Hand-over after the visit to the assembly-equipment supplier. They sell through dealers and want a benchtop screwdriving robot for firms that still close moulded housings by hand. Expect 600 a year.

**The work.** The housing measures 207.6 × 280.6 mm in plan, with corners of 30 mm radius. It is 26 mm high, with a hump to 44 mm. Screws can sit anywhere within that outline. They are M3 pan heads to ISO 7045, 6 to 12 mm long, and arrive loose in bags. Torque must be settable from 0.2 to 1.0 N m, and the push on the screw from 25 to 60 N. The operator must be able to unload and reload one housing while another is being screwed. Dealers must be able to change to other small screws without dismantling the head.

**Ratings.** 10 kg on each workholder and 5 kg at the tool. 600 mm/s level, 300 mm/s upright. It must return to a taught hole within 0.1 mm.

**The place.** An ordinary assembly bench, indoors, with dust and dropped screws. The bay is 850 mm wide and 800 mm deep, under a shelf at 900 mm. The dealers' lifting trolleys take 70 kg.

**Supplies.** Mains at 110 or 230 V through a standard IEC lead, 350 W. Air at 0.4 to 0.6 MPa through a 6 mm tube.

**Safety and service.** A stop button within the operator's reach must take the power off the motors, and the head must not drop. A dealer's technician must be able to reach all electrics and air parts while they stay connected.

**Our side.** We build small automation machines in batches. We have no moulding or casting shop, and our milling machine's travel is shorter than this machine will be wide.

**Design reasoning**

## What has to move, and how hard

The estimated moving masses, with full payload, are:

- one table: 2.7 + 10 = 12.7 kg
- the whole head: 5.7 + 5 = 10.7 kg
- the part of the head that rises and falls: 2.3 + 5 = 7.3 kg, or 72 N

A table running into its end at 600 mm/s brings ½ × 12.7 × 0.6² = 2.3 J.

## Two housings under one head

Each housing gets its own table, which shuttles from front to back under a fixed bridge. The head crosses the bridge and serves whichever table is in.

| Taken | Weighed against | What settles it |
|---|---|---|
| Two separate tables | One wide table with both nests | The wide table stands still for every reload, and 60 N would have to move 25.4 kg |
| Bridge on two columns | Arm from one column | The head's 105 N puts 69 N m on the arm's root at 659 mm; on a 725 mm span it makes 19 N m |
| Belts for the level axes | Ball screws of 20 mm lead | 600 mm/s needs 1,800 rpm from the screw, 600 rpm from a pulley that draws 60 mm of belt per turn |
| Ball screw for the upright axis | The same belt drive | The belt peaks at 120 N against 72 N of weight; the screw gives about 320 N |
| Air slide for the bit's push | Pushing with the upright motor | A motor and screw hold position; the cylinder yields and follows the screw down |
| Screw presenter and suction nozzle | Screws blown through a hose | Blowing adds a hose and opening jaws for each size; picking costs a trip per screw |

The tables run 280 mm apart, with fixtures set 36.5 mm outward. That leaves 127 mm between the fixtures for the presenter. Its pick point lies on the bit's line, so fetching a screw needs only the head.

The housings' outer edges lie 280.3 mm from the middle. The bit travels 580 mm, from 298 mm left to 282 mm right. Each table travels 335 mm and brings +181 to −154 mm of its fixture under the bit; the housing needs ±140.3 mm.

## A bridge that resists sideways jerks

The columns are 25 × 110 mm extrusions, weakest across the machine, which is where the head accelerates. With I = 97,500 mm⁴ each and 281 mm free, 120 N moves the bridge 120 × 281³ / (24 × 69,000 × 97,500) = 0.02 mm, if both ends hold rigidly. Four M8 screws and two dowels fix each column.

The beam is a box with two 15 mm rails, 49 mm apart. If the whole 105 N hung at the bit, 124 mm ahead of the saddle's seat, each rail would take 105 × 124 / 49 = 266 N on two carriages.

## Belts under covers

The three level axes each have a 1.2 N m stepper, a 20-tooth pulley and a 15 mm wide belt. About 0.6 N m remains at 600 rpm, which gives 0.6 / 0.00955 = 63 N, rated at 60 N. That accelerates a full table at 4.7 m/s², so it reaches speed in 0.13 s.

Each table's saddle runs under a fixed cover and reaches up round both edges. The cover therefore needs no slot on top. Urethane buffers meet the saddles 3 mm beyond the travel.

A screw pushed in at the housing's outer edge acts 140 mm from the middle of the table's rails and tries to lift the inner one. Profile rails hold in both directions; two 12 mm ones carry each table.

## Lowering, pushing and holding the screw

The 12 mm ball screw gives 2π × 0.4 × 0.9 / 0.02 = 113 N at 900 rpm. It can run back under load, so the motor has a 2 N m brake; the weight needs 72 × 0.02 / 2π = 0.23 N m.

The cylinder has a 20 mm bore and an 8 mm through rod, so 264 mm² works. A spring under the rod's upper cap lifts with 13 N at the top of the stroke and 22 N at the bottom, so the slide's 10 N stay up without air. At 0.2 MPa the cylinder pushes with 53 N; with the slide's weight, and less the spring, that makes 53 + 10 − 22 = 41 N. A separate regulator sets the push; lifting keeps full pressure.

The nozzle slides on two sprung 6 mm rods. It yields 14 mm, and the bit then stands 11 mm out. The nozzle unscrews with a spanner when the screw size changes.

## Pieces that suit saws, mills and folding presses

| Pieces | Material | Process and what it asks |
|---|---|---|
| Sides, columns, beam, its cover, Y and Z housings | aluminium 6063-T6 | Extruded and sawn: grooves and ducts run full length. The 738 mm beam exceeds the mill's travel and is cut on the router |
| Deck, 10 mm | aluminium 6061-T6 | Routed, dowel holes reamed in a jig, powder-coated |
| Saddles, end plates, arms, clamps | aluminium 6061-T6 | Milled; cross holes drilled in jigs |
| Pan, console, cheeks, rear cover | steel DC01 | Laser-cut; pan and console folded; powder-coated |
| Tray | galvanised steel DX51D | Laser-cut and folded; left bare to earth its units |
| Hood, Y and Z covers, hatches | aluminium 5052-H32 | Laser-cut; the hood is folded |
| Fixture bases and nests | phenolic laminate | Routed flat |
| Corner blocks | acetal | Milled |
| Nozzle | stainless steel 303 | Turned, flats milled |

Bought: motors, drives, rails, belts, ball screw, bearings, cylinder, valves, driver, presenter, supplies, touch panel and drag chain.

## Leads, hoses and reaching them

The supplies, drives, controller board and valves stand on one tray, which slides in grooves of the side extrusions. With four rear screws out it draws onto the bench, still connected; the leads have folded slack for this. Eight cables and tubes rise in the left column, pass through the beam and follow a drag chain to the head.

The stop button drops a relay that cuts the supplies of the motor drives and the screwdriver. The brake closes, and the slide valve's spring lifts the bit.

## Building it

1. Screw deck, sides and columns together, set the two Y housings with their rails and belts on their dowels, and add saddles and covers.
2. Add the presenter and the beam with its drive.
3. Build the Z unit on its saddle, then the tool and the chain.
4. Fit the pan, slide in the wired tray, then close hatches and console.
5. Fit tables and nests, and set the presenter in its slots.

## Against the brief

The guards and the brush strip asked for below, and the lifting spring for a 5 kg tool, are not in the model that follows yet. They hold up its release.

| Target | Verdict |
|---|---|
| Reload during work | Met: the tables move independently |
| Screws anywhere in the outline | Met; least margin 1.7 mm, at the right edge. The raised nozzle stands 326 − 270 = 56 mm above the hump |
| M3 pan heads, 6 to 12 mm, loose | Nozzle met: its 5.8 × 2.5 mm mouth takes the 5.6 × 2.4 mm head. How the presenter feeds these lengths is to be tested |
| 0.2 to 1.0 N m | Met: the driver is rated 0.1 to 1.2 N m |
| Push 25 to 60 N | Met with this driver: 0.05 to 0.4 MPa gives 0.05 × 264 = 13 N to 0.4 × 264 = 106 N. With the slide's 10 N, and less the lifting spring's 13 to 22 N, the least is 13 + 10 − 13 = 10 N. At the top end the nozzle's springs take up to 10 N more, and 106 + 10 − 22 − 10 = 84 N is left for friction and the 60 N; a 16 mm bore would leave 69 + 10 − 22 − 10 = 47 N |
| 10 kg per table, 600 mm/s | Met by calculation: 60 N at 600 rpm brings a table to speed in 12.7 × 0.6 / 60 = 0.13 s, and the 10.7 kg head sooner |
| 5 kg at the tool, 300 mm/s | Upright motor met: 110 N against 72 N. Air slide met by calculation: at 0.4 MPa it lifts 0.4 × 264 = 106 N against 59 N, which leaves 47 N for seal friction. A 16 mm bore would lift 69 N, and friction could use up that margin |
| Return within 0.1 mm | To be tested; the steppers have no encoders |
| 850 × 800 × 900 mm | Met without guards: about 780 wide with the drag chain's bend at the right end of travel, 705 deep with a table fully back, about 800 high with the head raised |
| 70 kg | Estimated 62 kg without guards; to be weighed with them |
| 110 or 230 V | Met: the inlet is an IEC C14, and all three supplies are rated for both |
| Air at 0.4 to 0.6 MPa, 6 mm tube | Connection met: the filter-regulator has 6 mm ports. The ejector's hold on a screw at 0.4 MPa is to be tested |
| 350 W | To be tested; the three supplies could deliver 518 W together |
| Stop, no drop | Met with this driver: button on the front console, relay and brake, and without air the lifting spring's 13 N against 10 N; with no spring the tool would sink by up to 25 mm on its slide. Missed for a 5 kg tool without air: its 59 N need a stronger spring, whose wire and length have to be worked out |
| Change of screw size | Met at the head: nozzle and bit change. The presenter is rated for M1 to M5; its changeover is to be tested |
| Electrics reached while connected | Met for the units on the tray, but the machine must be turned or moved forward to draw it out. Met for the tables' home switches: with the table at mid-travel and four screws out, the 3.4 mm cover slides back through the 32 − 26 = 6 mm between the saddle's screw heads and the table. Met for the X home switch: with four screws out, the bridge's 4 mm cover slides sideways through the 57 − 48 = 9 mm between the saddle's screw heads and the head. Met for the Z home switch, behind a cover that draws out upward. Met for the motors' plugs: the X motor's lies behind a hatch, drawing out the tray bares the Y motors', and the Z motor's lies below the hood's rear edge. Met for the console, which comes forward on its leads' slack with six screws out, and for the head's air parts, which stand open |
| Dust and dropped screws | Tables' belts covered. The slot above the bridge's cover is open by 46 − 35 = 11 mm and needs a brush strip that lets the saddle pass; against dust the guides have only their wipers, so life is to be tested |
| 600 a year, no moulding or casting | We mould and cast nothing; the shop hours for 600 / 12 = 50 machines a month have to be worked out |

Guarding is missed: head and tables run in the open, and a fixture passes the presenter with a gap of less than 5 mm. Fixed guards must part each loading place from the head and the other table, with a door whose interlock keeps that place's table still, and the head off it, while open, and another door, for filling the presenter, that stops the whole machine; the bay leaves them 70 mm of width, the trolleys 8 kg. Panels, doors and interlocks have to be worked out within that.

The push regulator sits on the rear cover, with its knob outside. On the tray it would have to be set with the tray drawn out a little, near live mains. To reach the knob in the bay, the machine must be turned or moved forward. A table fully back brings the left fixture 705 − 685 = 20 mm out above it, so the fixed guards must close the rear there too.

Two weak spots stay open. A lost motor step shows only at the next homing: before release we must choose between encoders and a homing check after each housing. The nests hold the housings without clamps: if trials show a housing lifting or shifting, the nests need them.

design.py (build123d, millimetres) builds the pieces and their assembly, and ends with product, the parts list, where each made piece names the folder of its shop programs. Its other words: bodies: what moves as one, the first standing still; joins: how the copies of a body hold; joints: a tree, each at 0 in the pose drawn; stops: copies that meet at the end of a range; loops: pins that close a linkage; couples: gears, screws, belts and cables; springs: their two ends; cables: drawn only; order: each copy with the way it comes from, and how far; show: about six seconds of the product at work; carries: the load of its use; yearly: how many are made in a year; spec: the ratings, loads, sizes and flows of such a product; drives: what moves each axis; tools: tool points with their payload. Part 1 of 5:

FILE: design.py
"""Benchtop screwdriving robot: a fixed bridge with an X-Z head, two Y shuttle tables and a screw presenter."""

import math

from build123d import *


EX, EY, EZ = Vector(1, 0, 0), Vector(0, 1, 0), Vector(0, 0, 1)
BOTH = (-1, 1)
CUT = Mode.SUBTRACT

# ---------------------------------------------------------------- standards
PITCH = {3: 0.5, 4: 0.7, 5: 0.8, 6: 1, 8: 1.25}  # ISO metric coarse
CLEARANCE = {3: 3.4, 4: 4.5, 5: 5.5, 6: 6.6, 8: 9, 16: 16.2}  # ISO 273 medium up to M8; M16 is closer
COUNTERBORE = {3: 6, 4: 8, 5: 9.5}
CLINCH_HOLE, STANDOFF_HOLE = {3: 4.2, 4: 5.4}, 4.2  # self-clinching nuts and M3 standoff
DOWEL_FIT = 0.02  # an m6 dowel's hole is reamed so much under size where it is pressed in, and over size where it slips in
DOWEL_SLOT = (2, 0.05)  # the slot for a second dowel is so much longer and wider than it
PIN_D, PIN_LENGTH, PIN_PROUD, PIN_HOLE = 4, 12, 4, 10  # the dowels that set the axes square
SERRATED = {4: (4.3, 8, 0.5), 5: (5.3, 10, 0.6), 6: (6.4, 11, 0.7), 8: (8.4, 15, 0.8)}  # DIN 6798 A, pressed flat
WASHERS = {3: (3.2, 9, 0.8), 4: (4.3, 9, 0.8), 6: (6.4, 12, 1.6)}  # bore, outside and thickness: ISO 7093 for M3, ISO 7089
NUTS = {3: (5.5, 2.4), 4: (7, 3.2)}  # ISO 4032: across flats, high
THIN, SHEET, THICK = 0.91, 1.52, 1.9  # 20, 16 and 14 gauge
LEAD_IN = 0.5
FUNNEL, FUNNEL_ANGLE = 1.5, 30  # the wider lead-in for what is laid in by hand

# miniature profile rails: width, height, hole pitch, counterbore depth; carriage height, gap, width, length, hole pitches along and across, thread depth
RAIL_15 = dict(width=15, height=10, pitch=40, sink=4.5, top=16, gap=4, across=32, length=42.1, holes=(20, 25), deep=4)
RAIL_12 = dict(width=12, height=8, pitch=25, sink=4.5, top=13, gap=3, across=27, length=34.7, holes=(15, 20), deep=3.5)
RAIL_12_LONG = {**RAIL_12, "length": 45.4, "holes": (20, 20)}
RAIL_9 = dict(width=9, height=6.5, pitch=20, sink=3.5, top=10, gap=2, across=20, length=39.9, holes=(16, 15), deep=3)
SHOULDER = 1.5  # the datum shoulder beside a rail

# NEMA 23 stepper
MOTOR_SIDE, MOTOR_LENGTH, MOTOR_FLANGE, MOTOR_HOLES = 56.4, 56, 5, 47.14
MOTOR_PILOT, MOTOR_BORE, MOTOR_HOLE = 38.1, 38.2, 5.1
BRAKE_D, BRAKE_LENGTH, BRAKE_LEAD_Z = 56, 40, -69  # behind the Z motor
SHAFT_D, SHAFT_FLAT, SHAFT_LENGTH = 6.35, 0.5, 21
MOTOR_PLUG = Vector(0, -MOTOR_SIDE / 2, -48)

# HTD 3M belt drive, shared by all axes. Its frame: x along the travel, z = 0 on the floor of the belt's trough
BELT_PITCH, BELT_WIDTH, PULLEY_TEETH = 3, 15, 20
PITCH_R = BELT_PITCH * PULLEY_TEETH / (2 * math.pi)
BELT_LAND, BELT_BACK = PITCH_R - 0.38, PITCH_R + 0.8
PULLEY_FACE, PULLEY_FLANGE, PULLEY_HUB = 16, 24, 14
PULLEY_SCREW_Z = -11.5
FLOOR, BELT_Z = 4, 12
FORK_HEIGHT, FORK_WIDTH, FORK_BACK, FORK_THROAT, FORK_NOSE = 24, 24, -25.5, -17.5, 8
IDLER_SETBACK, IDLER_PIN, IDLER_WIDTH, IDLER_PLAY = 31, 5, 19, 0.3  # the width over its bearings, and their play between the fork's cheeks
TENSION_SCREWS = (-7, 7)
JAW_TEETH, JAW_Z, JAW_GROOVE, JAW_SCREWS = 14, (4.3, 20), (2, 1.3), [(x, 4.2) for x in (-11, 11)]
JAW_LENGTH, JAW_TOP = JAW_TEETH * BELT_PITCH + 1, JAW_Z[1]
BACK_JAW, BACK_JAW_FOOT, BACK_JAW_WALL = 29, (-1, 1.3), (11.9, 15)  # length; its foot's tip and underside; its wall's two faces, 1.5 inside the beam's trough
BELT_SQUEEZE, PAD_EAR, PAD_SCREWS = 0.1, 2.3, [(x, BELT_Z) for x in (-10.5, 10.5)]  # each set screw lies over the middle of one end's seven teeth
PAD_FACE = BELT_BACK - BELT_SQUEEZE
FLAG_REACH, FLAG_TAIL, FLAG_WIDTH, FLAG_Z, FLAG_SCREWS = 29, 15, 11, 11.5, (-11, 11)
SWITCH_BASE, SWITCH_SCREWS, SWITCH_SOCKET, SWITCH_HOLE = 2, (-8.5, 8.5), (7.9, 4.5, 6), 10  # JST PH, 3 pins; its plug passes the hole
END_BUFFER, END_BUFFER_GAP = (12, 25), 3  # two at each end take 2.3 J in 5 mm; switch, idler and pulley lie 9 or more beyond the travel
END_PLATE = 6
DECK_HOLE, GROMMET_WALL, GROMMET_LIP = 12, 0.8, (1.5, 1)  # lip: width and height

# ---------------------------------------------------------------- base, in the machine's frame (y = 0 at the front lip)
HALF_WIDTH, DEPTH = 350, 685
FOOT_HEIGHT, FOOT_SEAT = 15, 4.2
PAN_TOP = FOOT_HEIGHT + THICK
DECK_Z, DECK_THICK, DECK_FRONT, DECK_REAR = 155, 10, 115, DEPTH - SHEET
SIDE_WALL, SIDE_TOP, SIDE_LEDGE, SIDE_FLANGE = 4, 30, 45, 7
SLOT_INSET, SLOT_NECK, SLOT_ROOM = 15.5, (7, 2), (11, 5)
LEDGE_Z = DECK_Z - DECK_THICK - SIDE_FLANGE
DECK_SCREW_INSET, DECK_SCREW_Y = 38, (160, 320, 480, 640)
PAN_SCREW_INSET, PAN_SCREW_Y, FOOT_Y = 16, (310, 490), (140, 655)
REAR_SCREWS = ((PAN_SCREW_INSET, PAN_TOP + SIDE_FLANGE / 2), (36, LEDGE_Z + SIDE_FLANGE / 2))  # inset and height
TRAY_Z, TRAY_FRONT, TRAY_HALF, TRAY_FLANGE = PAN_TOP + SIDE_FLANGE, 330, HALF_WIDTH - SIDE_WALL - 0.5, (335, 22)  # flange: half length and height
TRAY_TOP, TRAY_SLOT, TRAY_RIB = TRAY_Z + SHEET, 2.2, (4, 2)
REAR_NUTS = [(x, TRAY_Z + 14) for x in (-210, 0, 210)]
LIP_BOTTOM, LIP_TOP, LIP_SETBACK, SLOPE_END = 45, 57, 8, 106
SLOPE_ANGLE = math.atan2(DECK_Z - LIP_TOP, SLOPE_END)
SLOPE = Plane((0, 0, LIP_TOP), x_dir=EX, z_dir=(0, -math.sin(SLOPE_ANGLE), math.cos(SLOPE_ANGLE)))
CONSOLE_HALF, PAN_HALF = HALF_WIDTH - SHEET, HALF_WIDTH - SHEET - 0.2
HEM, HEM_RADIUS = 7, 1.5 * SHEET  # behind the console's lower edge, where fingers reach under it: height and outer radius
CHEEK_SCREWS = ((32, 33), (95, 33))  # y and z
CONSOLE_TAB, CONSOLE_SCREWS = (24, 16), [(x, DECK_FRONT + 9) for x in (-255, 255)]  # two tabs lie in the deck
PANEL_ROW = 70  # up the slope
BUTTON_X, BUTTON_D, STOP_X, STOP_D = (-314, -176, 176, 222, 314), 19, 268, 16
BUTTON_DEEP, STOP_DEEP, PANEL_NUT = 30, 34, 3
TOUCH_BEZEL, TOUCH_BODY, TOUCH_SCREEN, TOUCH_RAISE, TOUCH_DEEP = (186, 136), (172, 116), (143, 79), 6, 28
TOUCH_CLAMPS = [(x, y) for x in (-78, 78) for y in (-35, 35)]
LIP_ROW = 31.5
ROCKER_X, ROCKER_Z, ROCKER_RIM, ROCKER_CUT = 278, 35, (31, 25), (28.7, 22)  # a little high, to keep its cut-out clear of the bend
DSUB_X, DSUB_CUT, DSUB_SCREWS = -224, (18, 10), 25  # D-sub 9
USB_X, USB_CUT, USB_SCREWS = -152, (15, 8), 28  # USB A

# columns and beam
COLUMN_THICK, COLUMN_FRONT, COLUMN_REAR, COLUMN_BOTTOM = 25, 530, 640, 20
COLUMN_X = HALF_WIDTH + COLUMN_THICK / 2
COLUMN_WEBS, COLUMN_WEB, COLUMN_BOLT_Z, COLUMN_DOWEL_Z = (574, 626), 12, (50, 120), 85
DUCT_Y, DUCT_WINDOW, DUCT_RADIUS, DUCT_Z = 600, (38, 40), 7, 86  # the cables' way from the base up the columns
BEAM_Z, BEAM_FLOOR_Y = 445, 558
BEAM_FRAME = Plane((0, BEAM_FLOOR_Y, BEAM_Z), x_dir=EX, z_dir=-EY).location  # the belt drive's frame: y points up, z to the front
BEAM_HALF, BEAM_END, BEAM_WALL = 44, HALF_WIDTH + COLUMN_THICK - END_PLATE, 3.5
BEAM_REAR, BEAM_WEB, BEAM_SEAT, BEAM_LIP, TROUGH = BEAM_FLOOR_Y - COLUMN_REAR, 2, 21, 35, 16.5
BEAM_END_SCREWS = [(s * y, z) for s in BOTH for y, z in ((40, BEAM_REAR + 4), (28, 17.5))]
BEAM_COVER = ((-40, 49), (-35, 55), (24, 55), (33, 52.5), (38, 49.5))  # the outer face, from the lower edge up
BEAM_COVER_WALL, BEAM_COVER_EDGE, BEAM_COVER_SCREWS = 4, 0.5, (-22, 7)
CAP_SCREWS, CAP_LIP = (-50, 8), (38.3, 49.5)  # its lip closes the end of the saddle's slot
BEAM_PIN_INSET, BEAM_ACCESS = 8, 11.2
HATCH, HATCH_OPENING, HATCH_X, HATCH_SCREWS = (120, 76), (100, 59), (-307.5, 307.5), [(x, y) for x in (-55, 55) for y in (-22, 22)]
X_TRAVEL, X_HOME, X_MOTOR = 580, -271, 328
X_SADDLE_HOME, X_JAW = -X_TRAVEL / 2, -4.5  # the jaw lies off the saddle's middle, in step with the belt's teeth
X_RAIL_Y, X_RAIL, X_CARRIAGES = 24.5, (-344, 688), (-26, 26)  # rail: start and length
X_SADDLE, X_SADDLE_BAR, SPACER = (2 * (BEAM_END - END_BUFFER[1] - END_BUFFER_GAP) - X_TRAVEL, 102, 8), 10, (30, (-4, 8))
X_BUFFERS = [(y, 41) for y in (-12, 12)]
X_SWITCH, X_FLAG_FOOT, X_FLAG_DROP, X_FLAG_SCREWS = Vector(-356.5, 34.5, BEAM_SEAT), 19, 10, (22.5, 28.5)
X_SADDLE_Z = BEAM_SEAT + RAIL_15["top"]
HEAD_SCREWS, HEAD_DOWELS = [(x, y) for x in (-14, 14) for y in (-46, 46)], ((0, -46), (0, 46))

# Y units, in the belt drive's frame, from the housing's front end
Y_SPACING, Y_LENGTH, Y_HALF, Y_WALL = 280, 525, 56, (3, 19)
Y_FRAMES = [Plane((s * Y_SPACING / 2, DECK_FRONT + END_PLATE, DECK_Z + FLOOR), x_dir=EY, z_dir=EZ).location for s in BOTH]
Y_TRAVEL, Y_HOME, Y_MOTOR = 335, 95, 493
Y_JAW, Y_SWITCH, Y_BUFFERS = 6.5, Vector(Y_HOME - FLAG_REACH, 0, 0), [(y, 21) for y in (-20, 20)]
Y_SEAT, Y_RAIL_Y, Y_RAIL, Y_CARRIAGES = 7, 37, (37.5, 450), (-28, 28)
Y_FEET, Y_PINS = [(x, y) for x in (38, 250, 430) for y in (-22.5, 22.5)], ((120, 0), (430, 0))
Y_END_SCREW_Z = 1.5
Y_COVER_Z, Y_COVER_THICK, Y_COVER_SCREWS = 27.5, 3.42, (-48, 48)
Y_SADDLE, Y_RISER, Y_NOTCH, TABLE_Z = (2 * (Y_HOME - END_BUFFER[1] - END_BUFFER_GAP), 132, 5.5), 8, (29, 27), 32
TABLE, TABLE_OFFSET = (190, 150, 8), 27
TABLE_SCREWS = [(x, s * (Y_SADDLE[1] - Y_RISER) / 2) for x in (-34, 34) for s in BOTH]

# fixtures: x across, y along the travel, z = 0 on the table
FIXTURE, FIXTURE_OFFSET = (226, 308, 8), 36.5
FIXTURE_SCREWS, FIXTURE_DOWELS = [(x, y) for x in (-70, 70) for y in (-60, 60)], ((0, -60), (0, 60))
CORNER, CORNER_LEDGE, CORNER_HEIGHT, CORNER_SCREWS = 30, 11, 16, ((-22.5, -11), (-11, -22.5))
NEST, NEST_RADIUS, NEST_PLAY = (219, 301), 7, 0.1
NEST_PLATE, NEST_FRAME, NEST_RECESS = 8, 13, (164, 232, 2)
NEST_OPENING, NEST_CORNER = (208, 281), 30
NEST_KEY, NEST_KEY_RECESS = (95, 90), (9, 5.5)  # a dowel off centre lets the nest in one way only
NEST_SCREWS = [(x, y) for x in (-101.5, 101.5) for y in (-142.5, 142.5)]
NOTCH_DEPTH, INNER_NOTCHES, OUTER_NOTCHES = 10, ((9, 40),), ((-112, -74), (-46, 35), (67, 108))
WORK_HEIGHT, WORK_HOLES = 26, ((-85, 61), (-85, -55), (10, -111), (80, -97), (80, 112), (13, 0))

# presenter: origin on the deck under its front face
PRESENTER_Y, PRESENTER_HALF, PRESENTER_PLATE = 376, 58, (120, 200, 8)
PRESENTER_FLOOR, PRESENTER_BENCH, PRESENTER_TOP, PRESENTER_DEEP = 25, 83, 159, 160
PRESENTER_SIDE = ((0, PRESENTER_BENCH), (56, PRESENTER_BENCH), (67.5, PRESENTER_TOP, 12), (PRESENTER_DEEP, PRESENTER_TOP))
PRESENTER_LID, PRESENTER_ROCKER, PRESENTER_VENTS, BARRIER_HEADS = (79, 130), (42, 146), (112, 72), [(x, 14) for x in (-24, 24)]
PRESENTER_SCREWS = [(x, y) for x in (-38, 38) for y in (30, 135)]
PRESENTER_BOLTS, PRESENTER_SLOT = [(x, 178) for x in (-45, 45)], (10.4, 6.4)  # the slots set the pick point on the bit's line
PRESENTER_WALL, PICK = 3, Vector(0, 21, 85)
PRESENTER_STOP, PRESENTER_STOP_SCREWS, PRESENTER_CABLE = (23, 7, 24), (-5.5, 5.5), (0, 200)

# head: origin under the middle of the Z housing's back, axes as the machine's
HEAD_Y, HEAD_Z = 501, 350
HEAD_FRAME = Pos(X_HOME, HEAD_Y, HEAD_Z)
HEAD_HALF, HEAD_FRONT, HEAD_TOP, HOOD_REAR, HOOD_SKIRT = 51, -49.5, 277, 73.5, 190
Z_DOWN, Z_UP, Z_LEAD = 65, 35, 20
Z_BOTTOM, Z_TOP, Z_TOP_PLATE = 8, 238, 6
Z_BACK, Z_SEAT, Z_WALL = -7.5, -8, 2.5
Z_RAIL_X, Z_RAIL, Z_CARRIAGES = 30, (32, 195), (-20.5, 20.5)
Z_END_SCREWS, Z_PINS = [(x, Z_BACK / 2) for x in (-42, -12, 12, 42)], [(x, Z_BACK / 2) for x in (-20, 20)]
Z_UPPER_BUFFER, Z_LOWER_BUFFER, Z_BUFFER_STUD = (16, 18), (16, 30), 6  # they meet the arms' ends just beyond the travel
Z_BUFFERS = [(s * 39.5, -27) for s in BOTH]  # both on the bottom plate; under the top plate the left one, as the switch is on the right
Z_SCREW_Y, Z_BELT_SPAN = -28.5, 66
Z_MOTOR = Vector(0, Z_SCREW_Y + Z_BELT_SPAN, Z_TOP + Z_TOP_PLATE)
Z_BELT_Z = Z_MOTOR.Z + FLOOR + BELT_Z
MOTOR_PLATE, MOTOR_PLATE_SCREWS, MOTOR_GAP = (84, 58), [(x, y) for x in (-35.5, 35.5) for y in (-16, 16)], 58
BELT_SLACK, BELT_TAKE_UP = 7, 1  # the Z motor slides so far in, to fit the belt, and out, to tighten it
ARM_Z, ARM_LENGTH, ARM_X, ARM_WEB, ARM_FOOT, ARM_SCREW_PITCH = 144.5, 78, 44, 7, 8, 17
ARM_BACK, ARM_PINS = Z_SEAT - RAIL_9["top"], [(ARM_X, s * 1.5 * ARM_SCREW_PITCH) for s in BOTH]
HOLDER_HEIGHT, HOLDER_HALF, HOLDER_FRONT, HOLDER_SINK = 16, 16, -18, 7.5
NUT_D, NUT_FLANGE, NUT_FLATS, NUT_LENGTH = 24, 8, 32, 45
NUT_SCREWS = [(16 * math.cos(math.radians(a)), 16 * math.sin(math.radians(a))) for a in (45, 135, 225, 315)]
BEARING_TOP = Z_TOP + 2  # the fixed pair reaches into the top plate, which centres it
SCREW_D, SCREW_THREAD, SCREW_TOP = 12, (12, 226), 274
LOCK_NUT = (14, 6.5)  # across flats, high
BEARING_708, BEARING_686 = (8, 22, 7), (6, 13, 5)
BEARING_BLOCK, BEARING_BLOCK_SCREWS = (36, 31, 20), [(x, y) for x in (-13, 13) for y in (-10.5, 10.5)]
BEARING_GAP, BEARING_FLOAT = 0.3, 0.5  # the block stops short of the top plate, and so clamps the fixed pair; the lower bearing has room to slide
Z_SWITCH_POCKET, Z_SWITCH_SINK = (27, 16), 3  # in the top plate, so that the flag has room for the buffer's stroke
Z_SWITCH, Z_SWITCH_CABLE, Z_FLAG = Vector(33, ARM_BACK - ARM_FOOT - THIN / 2, Z_TOP + Z_SWITCH_SINK), (43.5, 6), 23.5
Z_SLOT, Z_COVER_SCREWS = (8.5, 267), [(x, z) for x in (-18, 18) for z in (Z_BOTTOM / 2, HEAD_TOP - 8)]  # the upper two lie clear of the hood's bend
HOOD_TAB = (30, 15)  # half length and height
HOOD_SCREW_Y, BRACKET_SCREW_X = (-40, 45), (33.5, 43.5)

# Z slide and the driver's air slide, in the head's frame
SLIDE_BACK, SLIDE_FACE, SLIDE_BOTTOM, SLIDE_TOP, SLIDE_NOTCH = -53, -61, 10, 215, (40, 35)
BIT_X, BIT_Y = -27, -104
AIR_TRAVEL, AIR_RAIL, AIR_CARRIAGE_Z = 25, (52, 75), 102
CARRIER_BACK, CARRIER_THICK, CARRIER_HALF, CARRIER_TOP = SLIDE_FACE - RAIL_12["top"], 10, 28, 127
CARRIER_FACE = CARRIER_BACK - CARRIER_THICK
WING = (37, 98, 108)  # the push arm's tip, underside and top
TAIL_WIDTH = 16  # of the carrier's tail, on which the yoke stops
CYLINDER = Vector(18, CARRIER_BACK - CARRIER_THICK / 2, 154)  # the shoulder behind its nose
CYLINDER_D, CYLINDER_LENGTH, CYLINDER_NOSE, CYLINDER_PORTS, ELBOW_TURNS = 24, 118, 17, (7, 111), (45, 10)
CYLINDER_ROD, NOSE_THREAD, NOSE_NUT = 8, (20, 1.5), (26, 8)  # thread: diameter and pitch; nut: across flats, high
ROD_TIP, STROKE_CAP, REED_Z = -54, (14, 172, 243), 32  # from the shoulder
LIFT_SEAT = CYLINDER_LENGTH + 3  # the lifting spring stands here, round the upper rod, and bears on the setting cap: 13 N, and 22 N at the stroke's end
LIFTING_SPRING = dict(wire=1, outer=12, active_coils=18, free_length=87, fitted_length=STROKE_CAP[1] - LIFT_SEAT)
CYLINDER_BRACKET, CYLINDER_BRACKET_SCREWS = (34, 32, 8), (-12, 12)
STOP_BLOCK, STOP_BLOCK_SCREWS, STOP_BUFFER_X = ((9, 40), (-90, SLIDE_FACE), (14, 50)), ((34, 43), (26, 33), (26, 22)), 24
TOP_STOP_D, TOP_STOP_SEAT, STOP_BUFFER_D = 16, 12, 10
TOP_STOP = Vector(-19, SLIDE_FACE, CARRIER_TOP + TOP_STOP_D / 2)
CLAMP_Z, CLAMP_HALF, CLAMP_CAP, CLAMP_SCREWS, CLAMP_GAP = (66, 82), 35, (23, 19), (-18, 18), 1
NOSE_D, NOSE_Z, DRIVER_Z, DRIVER_LENGTH, CHUCK_Z = 28, 43, 86, 173, 19
BOOT_OFFSET, BOOT_LENGTH = (4, 4), 95
ROD_D, ROD_X, ROD_Y, BUSH_D = 6, (-27, 27), 12, 10  # from the bit
ROD_CHAMFER, ROD_THREAD = 0.3, (3, 7.5)
YOKE_Z, ROD_SEAT, NOZZLE_TRAVEL = (-5, 3), 2, 14  # at the stop the bit stands 11 out of the nozzle, and the yoke 2 under the chuck
ROD_LENGTH = CLAMP_Z[1] - YOKE_Z[1] + ROD_SEAT
SPRING = dict(wire=0.7, outer=8.2, active_coils=30, free_length=80, fitted_length=CLAMP_Z[0] - YOKE_Z[1])
VACUUM_BODY, VACUUM_SCREWS, VACUUM_PORT_Z = (18, 24, 24), (-8, 8), -9
NOZZLE_LENGTH, NOZZLE_D, NOZZLE_COLLAR, NOZZLE_THREAD, NOZZLE_RELIEF = 30, 7.5, (11, 5), (8, 1, 10), (6.6, 2)
NOZZLE_BORE, NOZZLE_MOUTH, NOZZLE_CONE, NOZZLE_FLATS = 4.8, (5.8, 2.5), 0.4, 9  # the mouth takes the head of an ISO 7045 M3 screw
NOZZLE_TIP = YOKE_Z[0] - VACUUM_BODY[2] - NOZZLE_LENGTH
BIT_D, BIT_TIP, BIT_TOP, BIT_BUSH_D = 4, -56, 44, 8
ELBOW_HEIGHT, ELBOW_REACH = 12, 18.5
SPLITTER, SPLITTER_LEGS, SPLITTER_LENGTH = Vector(-60, -116, 164), 5.5, 33
TUBE_D, TUBE_BORE, TUBE_GRIP, TUBE_BOWS = 4, 2.5, 8, {-1: Vector(-58, -127, 70), 1: Vector(-24, -135, 70)}

# drag chain, in the machine's frame
LINK_PITCH, LINK_HEIGHT, LINK_WIDTH, LINK_ROOM, LINK_PIN, LINK_STOP = 30, 20, 46, (38, 15), 6, 30
LINKS, RESTING_LINKS, CHAIN_END, CHAIN_COMB = 27, 8, 25, 7
CHAIN_START = Vector(-290, DUCT_Y, BEAM_Z + BEAM_HALF + LINK_HEIGHT / 2 + 0.5)
CHAIN_FINISH = Vector(X_HOME + 25, DUCT_Y, 617.5)
CHAIN_SCREWS = [(-19, y) for y in (-10, 10)]
CHAIN_OPENING, CHAIN_OPENING_RADIUS = (-335, 22, 40), 3.5  # middle, length and width of the cables' way into the beam

# electrics and pneumatics on the tray: the middle of each unit
MOTOR_SUPPLY, LOGIC_SUPPLY, DRIVER_SUPPLY = Vector(200, 460, TRAY_TOP), Vector(75, 415, TRAY_TOP), Vector(85, 575, TRAY_TOP)
SUPPLY_SIZES = {"motor": (115, 215, 30), "logic": (97, 129, 30), "driver": (80, 140, 45)}
SUPPLY_SCREWS, SUPPLY_THREAD = {"motor": (4, 50, 150), "logic": (3, 77, 105), "driver": (4, 50, 110)}, 5  # thread and pitches; depth
DRIVES, DRIVE_SIZE, DRIVE_SCREWS = [Vector(x, 530, TRAY_TOP) for x in (-280, -195, -110, -25)], (75, 118, 34), ((0, -55), (0, 55))
RELAY, TERMINALS, VALVES, EJECTOR = Vector(274, 598, TRAY_TOP), Vector(274, 643, TRAY_TOP), Vector(-230, 632, TRAY_TOP), Vector(-110, 632, TRAY_TOP)
VALVE_PORTS, VALVE_INLET = {"down": (-16, 22), "up": (-16, 4), "ejector": (16, 4)}, Vector(-47, 22, 9)  # A and B of the 5/2 valve, A of the 3/2; the manifold's P
THRUST_REGULATOR, THRUST_PORTS = Vector(-108, DEPTH, 72), {"in": Vector(-7, -12.5, 18), "out": Vector(7, -12.5, 18)}  # behind the rear cover, with its knob outside
THRUST_SCREWS, THRUST_KNOB = (-15, 15), (16, 14)  # knob: diameter, and how far it stands out
UNIT_SCREWS, UNIT_FOOT, UNIT_HEIGHT = ((-40, 0), (40, 0)), 2, 36
DRIVE_TERMINALS = {"signal": (31.5, -34, 22), "motor": (31.5, 8, 22), "power": (31.5, 36, 22)}
EARTH_STUD, TAG_THICK, WELD_STUD, WELD_STUD_FOOT = Vector(170, 620, TRAY_Z), 0.8, 8, 1
PAN_EARTH, EARTH_LAND = Vector(245, 60, PAN_TOP), (12, 0.3)  # the land is masked from the powder
DECK_EARTH, REAR_EARTH, CONSOLE_EARTH = Vector(230, 650, DECK_Z - DECK_THICK), Vector(175, DECK_REAR, 110), (130, 40)  # the last: x, and up the slope
INLET, INLET_CUT, INLET_SCREWS = Vector(240, DEPTH, 80), (27.5, 32), (-20, 20)  # IEC 60320 C14
FAN, FAN_SIDE, FAN_THICK, FAN_HOLES = Vector(0, DECK_REAR, 90), 80, 25, 71.5
REGULATOR, REGULATOR_SCREWS = Vector(-HALF_WIDTH, 662, 100), (-14, 14)
BOARD, BOARD_THICK, BOARD_AT, STANDOFF = (220, 100), 1.6, Vector(-205, 400, TRAY_Z + 8), 8
BOARD_SCREWS = [(x, y) for x in (-105, 0, 105) for y in (-45, 45)]
PLUG_SERIES = {"XH": (2.5, 7), "PH": (2, 6), "VH": (3.96, 11)}  # JST: pitch and height
VH_PEG, VH_PEG_HOLE = (-1.5, 3.4), 1.45  # a VH header's polarising peg, from its first pin
BOARD_PLUGS = {  # keyed plugs: the middle of each, its series and its number of pins; those that fit each other's sockets have the same rail on the same pin
    "Z drive": (-92, 42, "XH", 5), "Y1 drive": (-75, 42, "XH", 5), "Y2 drive": (-58, 42, "XH", 5), "X drive": (-41, 42, "XH", 5), "brake": (-27, 42, "VH", 2), "slide valve": (-15, 42, "VH", 2),
    "vacuum valve": (12, 42, "XH", 2), "driver": (27, 42, "XH", 4), "fan": (42, 42, "XH", 2), "relay": (54, 42, "VH", 2), "presenter": (68, 42, "XH", 3), "supply": (88, 42, "VH", 3),
    "X home": (-102, 26, "XH", 3), "Z home": (-102, 12, "XH", 3), "slide switch": (-102, -2, "XH", 3), "vacuum switch": (-102, -16, "XH", 3), "Y1 home": (-102, -30, "XH", 3),
    "left start": (-90, -42, "PH", 2), "reset": (-78, -42, "PH", 2), "serial": (-60, -42, "PH", 3), "panel": (-40, -42, "PH", 4), "Y2 home": (16, -42, "XH", 3),
    "feed": (34, -42, "PH", 2), "pause": (48, -42, "PH", 2), "right start": (62, -42, "PH", 2), "stop": (80, -42, "VH", 4),
}
FOLD, LOOP_Y = (130, 320), 370  # the leads' slack: those from the console lie folded between these, those from the bridge reach so far forward


# ================================================================ features
def seats(points, way):
    """A place at each point, with its z along way."""
    return [Plane(Vector(p), z_dir=way).location for p in points]


def facing(origin, x_dir, z_dir):
    return Plane(Vector(origin), x_dir=x_dir, z_dir=z_dir).location


def level(points, z, x=0, y=0):
    """Plan points at the height z, shifted by x and y."""
    return [Vector(x + p[0], y + p[1], z) for p in points]


def upright(points, y, x=0, z=0):
    """Front-view points at the depth y, shifted by x and z."""
    return [Vector(x + p[0], y, z + p[1]) for p in points]


def grid(along, across):
    return [(s * along / 2, t * across / 2) for s in BOTH for t in BOTH]


def span(size, middle=0):
    return middle - size / 2, middle + size / 2


def moved(frame, points):
    return [(frame * Pos(p)).position for p in points]


def block(xs, ys, zs, mode=Mode.ADD):
    """A box between the limits xs, ys and zs."""
    with Locations(tuple(sum(limits) / 2 for limits in (xs, ys, zs))):
        Box(*(abs(b - a) for a, b in (xs, ys, zs)), mode=mode)


def post(points, way, d, length, mode=Mode.ADD):
    """A cylinder from each point along way."""
    with Locations(*seats(points, way)):
        Cylinder(d / 2, length, align=(Align.CENTER, Align.CENTER, Align.MIN), mode=mode)


def cone(points, way, d, end_d, length, mode=Mode.ADD):
    with Locations(*seats(points, way)):
        Cone(d / 2, end_d / 2, length, align=(Align.CENTER, Align.CENTER, Align.MIN), mode=mode)


# Holes start at points on a face; way is that face's outward normal.
def drilled(points, way, d, depth):
    post(points, -way, d, depth, CUT)


def reamed(points, way, d, depth):
    post(points, -way, d, depth, CUT)


def recessed(points, way, d, depth):
    """A flat-bottomed counterbore."""
    post(points, -way, d, depth, CUT)


def bored(points, way, d, depth):
    """An H7 seat with a lead-in."""
    post(points, -way, d, depth, CUT)
    cone(points, -way, d + 2 * LEAD_IN, d, LEAD_IN, CUT)


def tapped(points, way, m, depth, through=False, pitch=None):
    """A thread; a blind one has two pitches of its core hole beyond it."""
    pitch = pitch or PITCH[m]
    post(points, -way, m, depth, CUT)
    if not through:
        post(points, -way, round(m - pitch, 1), depth + 2 * pitch, CUT)


def countersunk(points, way, m, depth):
    """For an ISO 10642 head."""
    post(points, -way, CLEARANCE[m], depth, CUT)
    cone(points, -way, 2.24 * m, m, 0.62 * m, CUT)


def counterbored(points, way, m, depth, sink):
    """For an ISO 4762 head."""
    recessed(points, way, COUNTERBORE[m], sink)
    drilled(points, way, CLEARANCE[m], depth)


def pinned(points, way):
    """For dowels that are pressed in."""
    reamed(points, way, PIN_D - DOWEL_FIT, PIN_HOLE)


def located(points, way, d, depth):
    """For two dowels that slip in: a round hole, and a slot that points to it."""
    first, second = (Vector(p) for p in points)
    reamed([first], way, d + DOWEL_FIT, depth)
    with BuildSketch(Plane(second, x_dir=(second - first).normalized(), z_dir=way)) as slot:
        SlotOverall(d + DOWEL_SLOT[0], d + DOWEL_SLOT[1])
    extrude(slot.sketch, amount=-depth, mode=CUT)


def funnel(middle, size, radius):
    """The lead-in round the top of a pocket."""
    with BuildSketch(Plane(middle, x_dir=EX, z_dir=-EZ)) as mouth:
        RectangleRounded(size[0] + 2 * FUNNEL, size[1] + 2 * FUNNEL, radius + FUNNEL)
    extrude(mouth.sketch, amount=FUNNEL / math.tan(math.radians(FUNNEL_ANGLE)), taper=FUNNEL_ANGLE, mode=CUT)


def opening(plane, middles, size, radius, depth):
    """Rounded windows, cut behind the plane."""
    with BuildSketch(plane) as outline:
        with Locations(*middles):
            RectangleRounded(*size, radius)
    extrude(outline.sketch, amount=-depth, mode=CUT)


def slots(points, z, size, depth):
    """Slots along y, cut down from the height z."""
    with BuildSketch(Plane.XY.offset(z)) as outline:
        with Locations(*points):
            SlotOverall(*size, rotation=90)
    extrude(outline.sketch, amount=-depth, mode=CUT)


def folded(plane, line, thick, radius):
    """The section of a sheet bent along the line; the metal lies on the line's left."""
    points = [Vector(*p) for p in line]
    ways = [(b - a).normalized() for a, b in zip(points, points[1:])]
    lefts = [Vector(-w.Y, w.X) for w in ways]
    inner = [p + (a + b) * (thick / (1 + a.dot(b))) for p, a, b in zip(points, lefts[:1] + lefts, lefts + lefts[-1:])]
    with BuildSketch(plane) as section:
        Polygon(*[(p.X, p.Y) for p in points + inner[::-1]], align=None)
        for k in range(1, len(points) - 1):
            radii = (radius + thick, radius) if ways[k - 1].cross(ways[k]).Z > 0 else (radius, radius + thick)
            for corner, r in zip((points[k], inner[k]), radii):
                fillet(section.vertices().sort_by_distance(corner)[0], r)
    return section.sketch


def outline(plane, corners):
    """A polygon; a corner with a third number is rounded by it."""
    area = sum(a[0] * b[1] - a[1] * b[0] for a, b in zip(corners, [*corners[1:], corners[0]]))
    with BuildSketch(plane) as shape:
        Polygon(*[c[:2] for c in corners][:: 1 if area > 0 else -1], align=None)
        for corner in corners:
            if len(corner) > 2:
                fillet(shape.vertices().sort_by_distance((*corner[:2], 0))[0], corner[2])
    return shape.sketch


def symmetric(half):
    """The corners of a polygon from those of its right half."""
    return [*half, *[(-c[0], *c[1:]) for c in half[::-1]]]


def turned(profile):
    """A body of revolution about z from its radii and heights."""
    revolve(outline(Plane.XZ, profile), Axis.Z)


def rail_holes(rail, start, length):
    count = int((length - 10) // rail["pitch"]) + 1
    return [start + length / 2 + (k - (count - 1) / 2) * rail["pitch"] for k in range(count)]


def carriage_holes(rail, alongs, acrosses):
    return [(u + du, v + dv) for u in alongs for v in acrosses for du, dv in grid(*rail["holes"])]


MOTOR_SCREWS = grid(MOTOR_HOLES, MOTOR_HOLES)
X_IDLER = IDLER_SETBACK - BEAM_END
X_RAIL_SCREWS = [(x, s * X_RAIL_Y) for s in BOTH for x in rail_holes(RAIL_15, *X_RAIL)]
X_CARRIAGE_SCREWS = carriage_holes(RAIL_15, X_CARRIAGES, (-X_RAIL_Y, X_RAIL_Y))
X_HEAD = X_HOME - X_SADDLE_HOME
Y_RAIL_SCREWS = [(x, s * Y_RAIL_Y) for s in BOTH for x in rail_holes(RAIL_12, *Y_RAIL)]
Y_CARRIAGE_SCREWS = carriage_holes(RAIL_12, Y_CARRIAGES, (-Y_RAIL_Y, Y_RAIL_Y))
Z_RAIL_SCREWS = [(s * Z_RAIL_X, z) for s in BOTH for z in rail_holes(RAIL_9, *Z_RAIL)]
Z_CARRIAGE_SCREWS = [(x, z) for z, x in carriage_holes(RAIL_9, Z_CARRIAGES, (Z_RAIL_X,))]
ARM_SCREWS = [(ARM_X, k * ARM_SCREW_PITCH) for k in range(-2, 3)]
AIR_RAIL_SCREWS = [(BIT_X, z) for z in rail_holes(RAIL_12, *AIR_RAIL)]
AIR_CARRIAGE_SCREWS = [(x, z) for z, x in carriage_holes(RAIL_12_LONG, (AIR_CARRIAGE_Z,), (BIT_X,))]
on_deck = lambda points: [(p.X, p.Y) for frame in Y_FRAMES for p in moved(frame, level(points, 0))]
DECK_WAYS = on_deck([tuple(Y_SWITCH)]) + [(PRESENTER_CABLE[0], PRESENTER_Y + PRESENTER_CABLE[1])]
NEST_SEAT = ((-FIXTURE[0] / 2, -FIXTURE[1] / 2, CORNER_HEIGHT), [side + 2 * NEST_PLAY for side in NEST], NEST_RADIUS - 0.4)  # as a corner block sees it
CORNERS = [Pos(x, y) * Rot(0, 0, a) for (x, y), a in zip(grid(*FIXTURE[:2]), (180, 90, 270, 0))]


# ================================================================ base
def side_bar(side):
    """The side extrusion, with its outer face on x = 0: a channel with a T-slot on top, a ledge for the deck and a groove for the tray."""
    (neck, lip), (room, deep) = SLOT_NECK, SLOT_ROOM
    slot = [(SLOT_INSET + u, DECK_Z - v) for u, v in symmetric([(neck / 2, 0), (neck / 2, lip), (room / 2, lip), (room / 2, lip + deep)])]
    tip, (under, over) = SIDE_WALL + TRAY_RIB[0], (TRAY_Z + TRAY_SLOT, TRAY_Z + TRAY_SLOT + TRAY_RIB[1])
    groove = [(SIDE_WALL, TRAY_Z), (SIDE_WALL, under), (tip, under), (tip, over), (SIDE_WALL, over, 2)]
    corners = [(0, PAN_TOP), (SIDE_TOP, PAN_TOP), (SIDE_TOP, TRAY_Z), *groove, (SIDE_WALL, LEDGE_Z, 2), (SIDE_LEDGE, LEDGE_Z),
               (SIDE_LEDGE, DECK_Z - DECK_THICK), (SIDE_TOP, DECK_Z - DECK_THICK), (SIDE_TOP, DECK_Z), *slot, (0, DECK_Z, 1.5)]
    with BuildPart() as bar:
        extrude(outline(Plane.XZ.offset(-DECK_REAR), [(-side * c[0], *c[1:]) for c in corners]), amount=DECK_REAR - DECK_FRONT, dir=-EY)
    return bar.part


def side_profile(side):
    out = side * EX
    with BuildPart() as profile:
        add(side_bar(side))
        opening(Plane((0, DUCT_Y, DUCT_Z), x_dir=EY, z_dir=out), [(0, 0)], DUCT_WINDOW, DUCT_RADIUS, SIDE_WALL)  # cables to the column
        drilled([(0, y, z) for y in COLUMN_WEBS for z in COLUMN_BOLT_Z], out, CLEARANCE[8], SIDE_WALL)
        reamed([(0, y, COLUMN_DOWEL_Z) for y in COLUMN_WEBS], out, 6 + DOWEL_FIT, SIDE_WALL)
        drilled([(-side * DECK_SCREW_INSET, y, LEDGE_Z) for y in DECK_SCREW_Y], -EZ, CLEARANCE[5], SIDE_FLANGE)
        tapped([(-side * PAN_SCREW_INSET, y, PAN_TOP) for y in PAN_SCREW_Y + FOOT_Y], -EZ, 5, SIDE_FLANGE, through=True)
        tapped([(-side * inset, DECK_REAR, z) for inset, z in REAR_SCREWS], EY, 4, 10)
        if side < 0:  # the filter-regulator and its outlet
            drilled([(0, REGULATOR.Y, REGULATOR.Z)], out, 13, SIDE_WALL)
            tapped([(0, REGULATOR.Y + y, REGULATOR.Z) for y in REGULATOR_SCREWS], out, 3, SIDE_WALL, through=True)
    return profile.part


def make_left_side():
    return side_profile(-1)


def make_right_side():
    return side_profile(1)


def make_deck():
    under = DECK_Z - DECK_THICK
    with BuildPart() as deck:
        block(span(2 * (HALF_WIDTH - SIDE_TOP) - 0.4), (DECK_FRONT, DECK_REAR), (under, DECK_Z))
        opening(Plane.XY.offset(DECK_Z), on_deck([(Y_MOTOR, 0)]), (64, 64), 7, DECK_THICK)  # the Y motors hang through
        tapped([(s * (HALF_WIDTH - DECK_SCREW_INSET), y, under) for s in BOTH for y in DECK_SCREW_Y], -EZ, 5, 6.3)
        tapped(level(on_deck(Y_FEET), under), -EZ, 5, DECK_THICK, through=True)
        pinned(level(on_deck(Y_PINS), DECK_Z), EZ)
        tapped(level(PRESENTER_BOLTS, under, y=PRESENTER_Y), -EZ, 6, DECK_THICK, through=True)
        recessed([DECK_EARTH], -EZ, *EARTH_LAND)
        tapped([DECK_EARTH], -EZ, 4, 6.5)
        opening(Plane.XY.offset(DECK_Z), [(x, DECK_FRONT) for x, _ in CONSOLE_SCREWS], (CONSOLE_TAB[0] + 1, 2 * CONSOLE_TAB[1] + 1), 5, SHEET)  # the console's tabs
        tapped(level(CONSOLE_SCREWS, under), -EZ, 4, DECK_THICK - SHEET, through=True)
        drilled(level(DECK_WAYS, under), -EZ, DECK_HOLE, DECK_THICK)  # cables
    return deck.part


SUPPLIES = {"motor": MOTOR_SUPPLY, "logic": LOGIC_SUPPLY, "driver": DRIVER_SUPPLY}
UNIT_HOLES = [(at.X + x, at.Y + y) for places, holes in ((DRIVES, DRIVE_SCREWS), ((RELAY, TERMINALS, VALVES, EJECTOR), UNIT_SCREWS)) for at in places for x, y in holes]


def make_pan():
    """Closes the base from below. Its front flange is the lower lip."""
    tab = (LIP_SETBACK + 10, DECK_FRONT - 4)
    lip = Plane.XZ.offset(-LIP_SETBACK)
    with BuildPart() as pan:
        extrude(folded(Plane.YZ, [(LIP_SETBACK, LIP_BOTTOM + 6), (LIP_SETBACK, FOOT_HEIGHT), (DECK_REAR, FOOT_HEIGHT)], THICK, THICK), amount=PAN_HALF, both=True)
        for side in BOTH:
            block((side * (PAN_HALF - 2 * THICK - 1.5), side * HALF_WIDTH), (tab[0] - 2.5, tab[1] + 2.5), (0, PAN_TOP), CUT)  # bend reliefs
            line = [(side * (PAN_HALF - 10), FOOT_HEIGHT), (side * PAN_HALF, FOOT_HEIGHT), (side * PAN_HALF, LIP_BOTTOM)]
            extrude(folded(Plane.XZ.offset(-tab[0]), line[::side], THICK, THICK), amount=tab[1] - tab[0], dir=EY)
            drilled([(side * PAN_HALF, y, z) for y, z in CHEEK_SCREWS], side * EX, CLINCH_HOLE[4], THICK)
        for x, z, size in ((ROCKER_X, ROCKER_Z, ROCKER_CUT), (DSUB_X, LIP_ROW, DSUB_CUT), (USB_X, LIP_ROW, USB_CUT)):
            opening(lip, [(x, z)], size, 0.5, THICK)
        drilled([(x + s * pitch / 2, LIP_SETBACK, LIP_ROW) for x, pitch in ((DSUB_X, DSUB_SCREWS), (USB_X, USB_SCREWS)) for s in BOTH], -EY, CLEARANCE[3], THICK)
        opening(Plane.XY.offset(PAN_TOP), [(20 * k, 75) for k in range(-9, 10)], (5, 60), 2, THICK)  # cooling air comes in here
        drilled([(s * (HALF_WIDTH - PAN_SCREW_INSET), y, PAN_TOP) for s in BOTH for y in PAN_SCREW_Y + FOOT_Y], EZ, CLEARANCE[5], THICK)
    return pan.part


def make_tray():
    """Carries all electrics and pneumatics. With the rear cover's four corner screws out, it draws out onto the bench, still connected"""
    half, top = TRAY_FLANGE[0], TRAY_Z + TRAY_FLANGE[1]
    with BuildPart() as tray:
        extrude(folded(Plane.YZ, [(TRAY_FRONT, top), (TRAY_FRONT, TRAY_Z), (DECK_REAR, TRAY_Z), (DECK_REAR, top)], SHEET, SHEET), amount=half, both=True)
        front, rear = TRAY_FRONT + 2 * SHEET + 2, DECK_REAR - 2 * SHEET - 2
        extrude(outline(Plane.XY.offset(TRAY_Z), symmetric([(half, front), (TRAY_HALF, front + 20), (TRAY_HALF, rear, 2)])), amount=SHEET)  # its edges run in the sides' grooves
        drilled(upright(REAR_NUTS, DECK_REAR), EY, CLINCH_HOLE[4], SHEET)
        for kind, at in SUPPLIES.items():
            m, *pitches = SUPPLY_SCREWS[kind]
            drilled(level(grid(*pitches), TRAY_TOP, at.X, at.Y), EZ, CLEARANCE[m], SHEET)
        drilled(level(BOARD_SCREWS, TRAY_TOP, BOARD_AT.X, BOARD_AT.Y), EZ, STANDOFF_HOLE, SHEET)
        drilled([EARTH_STUD + EZ * SHEET], EZ, 4, SHEET)
        drilled(level(UNIT_HOLES, TRAY_TOP), EZ, CLINCH_HOLE[3], SHEET)
    return tray.part


def make_rear_cover():
    face = Plane.XZ.offset(-DECK_REAR)
    with BuildPart() as cover:
        with BuildSketch(face):
            with Locations((0, (FOOT_HEIGHT + DECK_Z) / 2)):
                RectangleRounded(2 * HALF_WIDTH, DECK_Z - FOOT_HEIGHT, 1.5)
            with Locations((INLET.X, INLET.Z)):
                RectangleRounded(*INLET_CUT, 1, mode=CUT)
            for x in range(-32, 33, 8):  # the fan's grille
                with Locations((FAN.X + x, FAN.Z)):
                    SlotOverall(2 * round(math.sqrt(37**2 - x**2)), 5, rotation=90, mode=CUT)
        extrude(amount=-SHEET)
        holes = [(s * (HALF_WIDTH - inset), z) for s in BOTH for inset, z in REAR_SCREWS] + REAR_NUTS
        drilled(upright(holes, DEPTH) + upright(grid(FAN_HOLES, FAN_HOLES), DEPTH, FAN.X, FAN.Z), EY, CLEARANCE[4], SHEET)
        drilled([INLET + EX * x for x in INLET_SCREWS], EY, CLEARANCE[3], SHEET)
        drilled([THRUST_REGULATOR], EY, THRUST_KNOB[0] + 1, SHEET)
        drilled([THRUST_REGULATOR + EX * x for x in THRUST_SCREWS], EY, CLEARANCE[3], SHEET)
    return cover.part


def make_console():
    fold = LIP_BOTTOM + HEM_RADIUS
    with BuildPart() as console:
        extrude(folded(Plane.YZ, [(DECK_FRONT, DECK_Z), (SLOPE_END, DECK_Z), (0, LIP_TOP), (0, fold)], SHEET, SHEET), amount=CONSOLE_HALF, both=True)
        with BuildSketch(Plane((0, HEM_RADIUS, fold), x_dir=EY, z_dir=EX)):  # the hem
            Circle(HEM_RADIUS)
            Circle(HEM_RADIUS - SHEET, mode=CUT)
            Rectangle(2 * HEM_RADIUS, HEM_RADIUS, align=(Align.CENTER, Align.MIN), mode=CUT)
            with Locations((HEM_RADIUS, 0)):
                Rectangle(SHEET, HEM - HEM_RADIUS, align=(Align.MAX, Align.MIN))
        extrude(amount=CONSOLE_HALF, both=True)
        for x, _ in CONSOLE_SCREWS:  # tabs
            (left, right), end = span(CONSOLE_TAB[0], x), DECK_FRONT + CONSOLE_TAB[1]
            extrude(outline(Plane.XY.offset(DECK_Z - SHEET), [(left, DECK_FRONT), (right, DECK_FRONT), (right, end, 5), (left, end, 5)]), amount=SHEET)
        drilled(level(CONSOLE_SCREWS, DECK_Z), EZ, CLEARANCE[4], SHEET)
        opening(SLOPE, [(0, PANEL_ROW)], (TOUCH_BODY[0] + 1, TOUCH_BODY[1] + 1), 1, SHEET)
        drilled([SLOPE.from_local_coords((x, PANEL_ROW)) for x in BUTTON_X], SLOPE.z_dir, BUTTON_D + 0.2, SHEET)
        drilled([SLOPE.from_local_coords((STOP_X, PANEL_ROW))], SLOPE.z_dir, STOP_D + 0.2, SHEET)
    return console.part


def make_cheek():
    """Closes an end of the console; the seam is TIG-welded and ground."""
    corners = [(LIP_SETBACK, FOOT_HEIGHT), (DECK_FRONT, FOOT_HEIGHT), (DECK_FRONT, DECK_Z), (SLOPE_END, DECK_Z, 2 * SHEET), (0, LIP_TOP, 2 * SHEET), (0, LIP_BOTTOM, HEM_RADIUS), (LIP_SETBACK, LIP_BOTTOM, 1)]
    with BuildPart() as cheek:
        extrude(outline(Plane.YZ, corners), amount=SHEET / 2, both=True)
        drilled([(SHEET / 2, y, z) for y, z in CHEEK_SCREWS], EX, CLEARANCE[4], SHEET)
    return cheek.part


def column_bar(extra=0):
    """The column's extrusion: three hollows, and two webs that take the bolts."""
    walls = [COLUMN_FRONT + 3, *[y + s * COLUMN_WEB / 2 for y in COLUMN_WEBS for s in BOTH], COLUMN_REAR - 3]
    with BuildPart() as bar:
        with BuildSketch(Plane.XY.offset(COLUMN_BOTTOM)):
            with Locations((0, (COLUMN_FRONT + COLUMN_REAR) / 2)):
                RectangleRounded(COLUMN_THICK, COLUMN_REAR - COLUMN_FRONT, 1.5)
            for a, b in zip(walls[::2], walls[1::2]):
                with Locations((0, (a + b) / 2)):
                    RectangleRounded(COLUMN_THICK - 6, b - a, 1.5, mode=CUT)
            with Locations(*[(s * COLUMN_THICK / 2, y) for s in BOTH for y in (COLUMN_FRONT + 9, COLUMN_REAR - 9)]):
                Rectangle(1.2, 1.5, mode=CUT)  # the lines down its faces
        extrude(amount=BEAM_Z - BEAM_HALF - COLUMN_BOTTOM + extra)
    return bar.part


def column(side):
    inward, face = -side * EX, -side * COLUMN_THICK / 2
    with BuildPart() as leg:
        add(column_bar())
        opening(Plane((face, DUCT_Y, DUCT_Z), x_dir=EY, z_dir=inward), [(0, 0)], (DUCT_WINDOW[0], DUCT_WINDOW[1] + 10), DUCT_RADIUS, 4)
        tapped([(face, y, z) for y in COLUMN_WEBS for z in COLUMN_BOLT_Z], inward, 8, 15)
        reamed([(face, y, COLUMN_DOWEL_Z) for y in COLUMN_WEBS], inward, 6 - DOWEL_FIT, COLUMN_THICK)
        tapped([(0, y, BEAM_Z - BEAM_HALF) for y in COLUMN_WEBS], EZ, 6, 15)
        pinned([(-side * BEAM_PIN_INSET, COLUMN_WEBS[0], BEAM_Z - BEAM_HALF)], EZ)
    return leg.part


def make_left_column():
    return column(-1)


def make_right_column():
    return column(1)

# ================================================================ belt drive, shared by X, Y1 and Y2
def make_idler_fork():
    slot = span(IDLER_WIDTH + IDLER_PLAY, BELT_Z)
    corners = [(FORK_BACK, 0), (FORK_NOSE, 0), (FORK_NOSE, slot[0]), (FORK_THROAT, slot[0], 5), (FORK_THROAT, slot[1], 5), (FORK_NOSE, slot[1]), (FORK_NOSE, FORK_HEIGHT), (FORK_BACK, FORK_HEIGHT)]
    with BuildPart() as fork:
        extrude(outline(Plane.XZ, corners), amount=FORK_WIDTH / 2, both=True)
        reamed([(0, 0, FORK_HEIGHT)], EZ, IDLER_PIN - DOWEL_FIT, FORK_HEIGHT)
        tapped([(FORK_BACK, y, BELT_Z) for y in TENSION_SCREWS], -EX, 4, FORK_THROAT - FORK_BACK, through=True)
    return fork.part


def make_toothed_jaw():
    """Its grooves take seven teeth of each end of the HTD 3M belt."""
    width, deep = JAW_GROOVE
    with BuildPart() as jaw:
        block(span(JAW_LENGTH), (THIN / 2, BELT_LAND), JAW_Z)
        with Locations((0, BELT_LAND, BELT_Z)):
            with GridLocations(BELT_PITCH, 1, JAW_TEETH, 1):
                Box(width, 2 * deep, 2 * JAW_TOP, mode=CUT)
        tapped(level(JAW_SCREWS, JAW_TOP), EZ, 3, 7.5)
        tapped(level(JAW_SCREWS, JAW_Z[0]), -EZ, 3, 7)
        tapped([(x - Y_JAW, THIN / 2, FLAG_Z) for x in FLAG_SCREWS], -EY, 3, 5)
    return jaw.part


def make_back_jaw():
    """An angle that reaches under the belt and is screwed to the toothed jaw; its two set screws press the pad on the belt's back."""
    (tip, under), (inner, outer) = BACK_JAW_FOOT, BACK_JAW_WALL
    with BuildPart() as jaw:
        block(span(BACK_JAW), (tip, outer), (under, JAW_Z[0]))
        block(span(BACK_JAW), (inner, outer), (under, BELT_Z + BELT_WIDTH / 2))
        countersunk(level(JAW_SCREWS, under), -EZ, 3, JAW_Z[0] - under)
        tapped(upright(PAD_SCREWS, outer), EY, 3, outer - inner, through=True)
    return jaw.part


def make_belt_pad():
    """Its two ears straddle the back jaw's foot."""
    gap, end, seat = BACK_JAW / 2 + 0.2, JAW_LENGTH / 2, JAW_Z[0]
    with BuildPart() as pad:
        extrude(outline(Plane.XZ.offset(-PAD_FACE), symmetric([(gap, seat), (gap, seat - PAD_EAR), (end, seat - PAD_EAR, 1), (end, BELT_Z + BELT_WIDTH / 2, 1)])), amount=SHEET, dir=EY)
    return pad.part


def make_home_flag():
    with BuildPart() as flag:
        with BuildSketch():
            with Locations(((FLAG_TAIL - FLAG_REACH) / 2, 0)):
                RectangleRounded(FLAG_REACH + FLAG_TAIL, FLAG_WIDTH, 1)
        extrude(amount=THIN)
        drilled([(x, 0, THIN) for x in FLAG_SCREWS], EZ, CLEARANCE[3], THIN)
    return flag.part


def tension_holes():
    """In an end plate: two screws pull the idler's fork, and a set screw between them locks it."""
    drilled([(-END_PLATE, y, BELT_Z) for y in TENSION_SCREWS], -EX, CLEARANCE[4], END_PLATE)
    tapped([(-END_PLATE, 0, BELT_Z)], -EX, 4, END_PLATE, through=True)


def switch_holes(at, wall, deep):
    tapped([at + EX * x for x in SWITCH_SCREWS], EZ, 3, wall, through=True)
    drilled([at], EZ, SWITCH_HOLE, deep)


def buffer_holes(buffers):
    """In an end plate."""
    tapped([(-END_PLATE, y, z) for y, z in buffers], -EX, 4, END_PLATE, through=True)


# ================================================================ Y units
def y_bar():
    """The housing's extrusion: a shallow tray with two ribs for the rails."""
    wall, high = Y_WALL
    rib = (Y_RAIL_Y - 7.5, Y_RAIL_Y + 8.5, Y_SEAT + SHOULDER)
    half = [(Y_HALF, -FLOOR), (Y_HALF, high), (Y_HALF - wall, high), (Y_HALF - wall, 0, 1), (rib[1], 0, 1), rib[1:], (rib[0], rib[2]), (rib[0], 0, 1)]
    with BuildPart() as bar:
        extrude(outline(Plane.YZ, symmetric(half)), amount=Y_LENGTH)
    return bar.part


def make_y_housing():
    with BuildPart() as housing:
        add(y_bar())
        block((0, Y_LENGTH), (-Y_RAIL_Y - 10, Y_RAIL_Y + RAIL_12["width"] / 2), (Y_SEAT, Y_SEAT + SHOULDER), CUT)  # rail seats and the datum shoulder
        tapped(level(Y_RAIL_SCREWS, Y_SEAT), EZ, 3, 7)
        bored([(Y_MOTOR, 0, 0)], EZ, MOTOR_BORE, FLOOR)
        tapped(level(MOTOR_SCREWS, 0, Y_MOTOR), EZ, 4, FLOOR, through=True)
        drilled(level(Y_FEET, 0), EZ, CLEARANCE[5], FLOOR)
        located(level(Y_PINS, 0), EZ, PIN_D, FLOOR)
        switch_holes(Y_SWITCH, FLOOR, FLOOR)
        for x, way in ((0, -EX), (Y_LENGTH, EX)):
            tapped([(x, s * Y_RAIL_Y, Y_END_SCREW_Z) for s in BOTH], way, 4, 10)
    return housing.part


def y_plate(idler):
    with BuildPart() as plate:
        block((-END_PLATE, 0), span(2 * Y_HALF), (-FLOOR, Y_COVER_Z))
        drilled([(-END_PLATE, s * Y_RAIL_Y, Y_END_SCREW_Z) for s in BOTH], -EX, CLEARANCE[4], END_PLATE)
        tapped([(-END_PLATE / 2, y, Y_COVER_Z) for y in Y_COVER_SCREWS], EZ, 3, 7)
        buffer_holes(Y_BUFFERS)
        if idler:
            tension_holes()
    return plate.part


def make_y_idler_plate():
    return y_plate(True)


def make_y_end_plate():
    return y_plate(False)


Y_COVER_HOLES = [(x, y) for x in (-END_PLATE / 2, Y_LENGTH + END_PLATE / 2) for y in Y_COVER_SCREWS]


def make_y_cover():
    with BuildPart() as cover:
        with BuildSketch(Plane.XY.offset(Y_COVER_Z)):
            with Locations((Y_LENGTH / 2, 0)):
                RectangleRounded(Y_LENGTH + 2 * END_PLATE + 6, 2 * Y_HALF, 2)
        extrude(amount=Y_COVER_THICK)
        countersunk(level(Y_COVER_HOLES, Y_COVER_Z + Y_COVER_THICK), EZ, 3, Y_COVER_THICK)
    return cover.part


def make_y_saddle():
    """Runs under the cover and reaches up round both its edges. Its ends meet the buffers, and are notched for idler and pulley"""
    length, width, thick = Y_SADDLE
    with BuildPart() as saddle:
        block(span(length), span(width), (JAW_TOP, TABLE_Z))
        block(span(length), span(width - 2 * Y_RISER), (JAW_TOP + thick, TABLE_Z), CUT)
        opening(Plane.XY.offset(TABLE_Z), [(s * length / 2, 0) for s in BOTH], (2 * Y_NOTCH[0], Y_NOTCH[1]), 6.5, TABLE_Z - JAW_TOP)
        counterbored(level(Y_CARRIAGE_SCREWS, JAW_TOP + thick), EZ, 3, thick, 2.5)
        counterbored(level(JAW_SCREWS, JAW_TOP + thick, Y_JAW), EZ, 3, thick, 2.5)
        tapped(level(TABLE_SCREWS, TABLE_Z), EZ, 4, TABLE_Z - JAW_TOP, through=True)
    return saddle.part
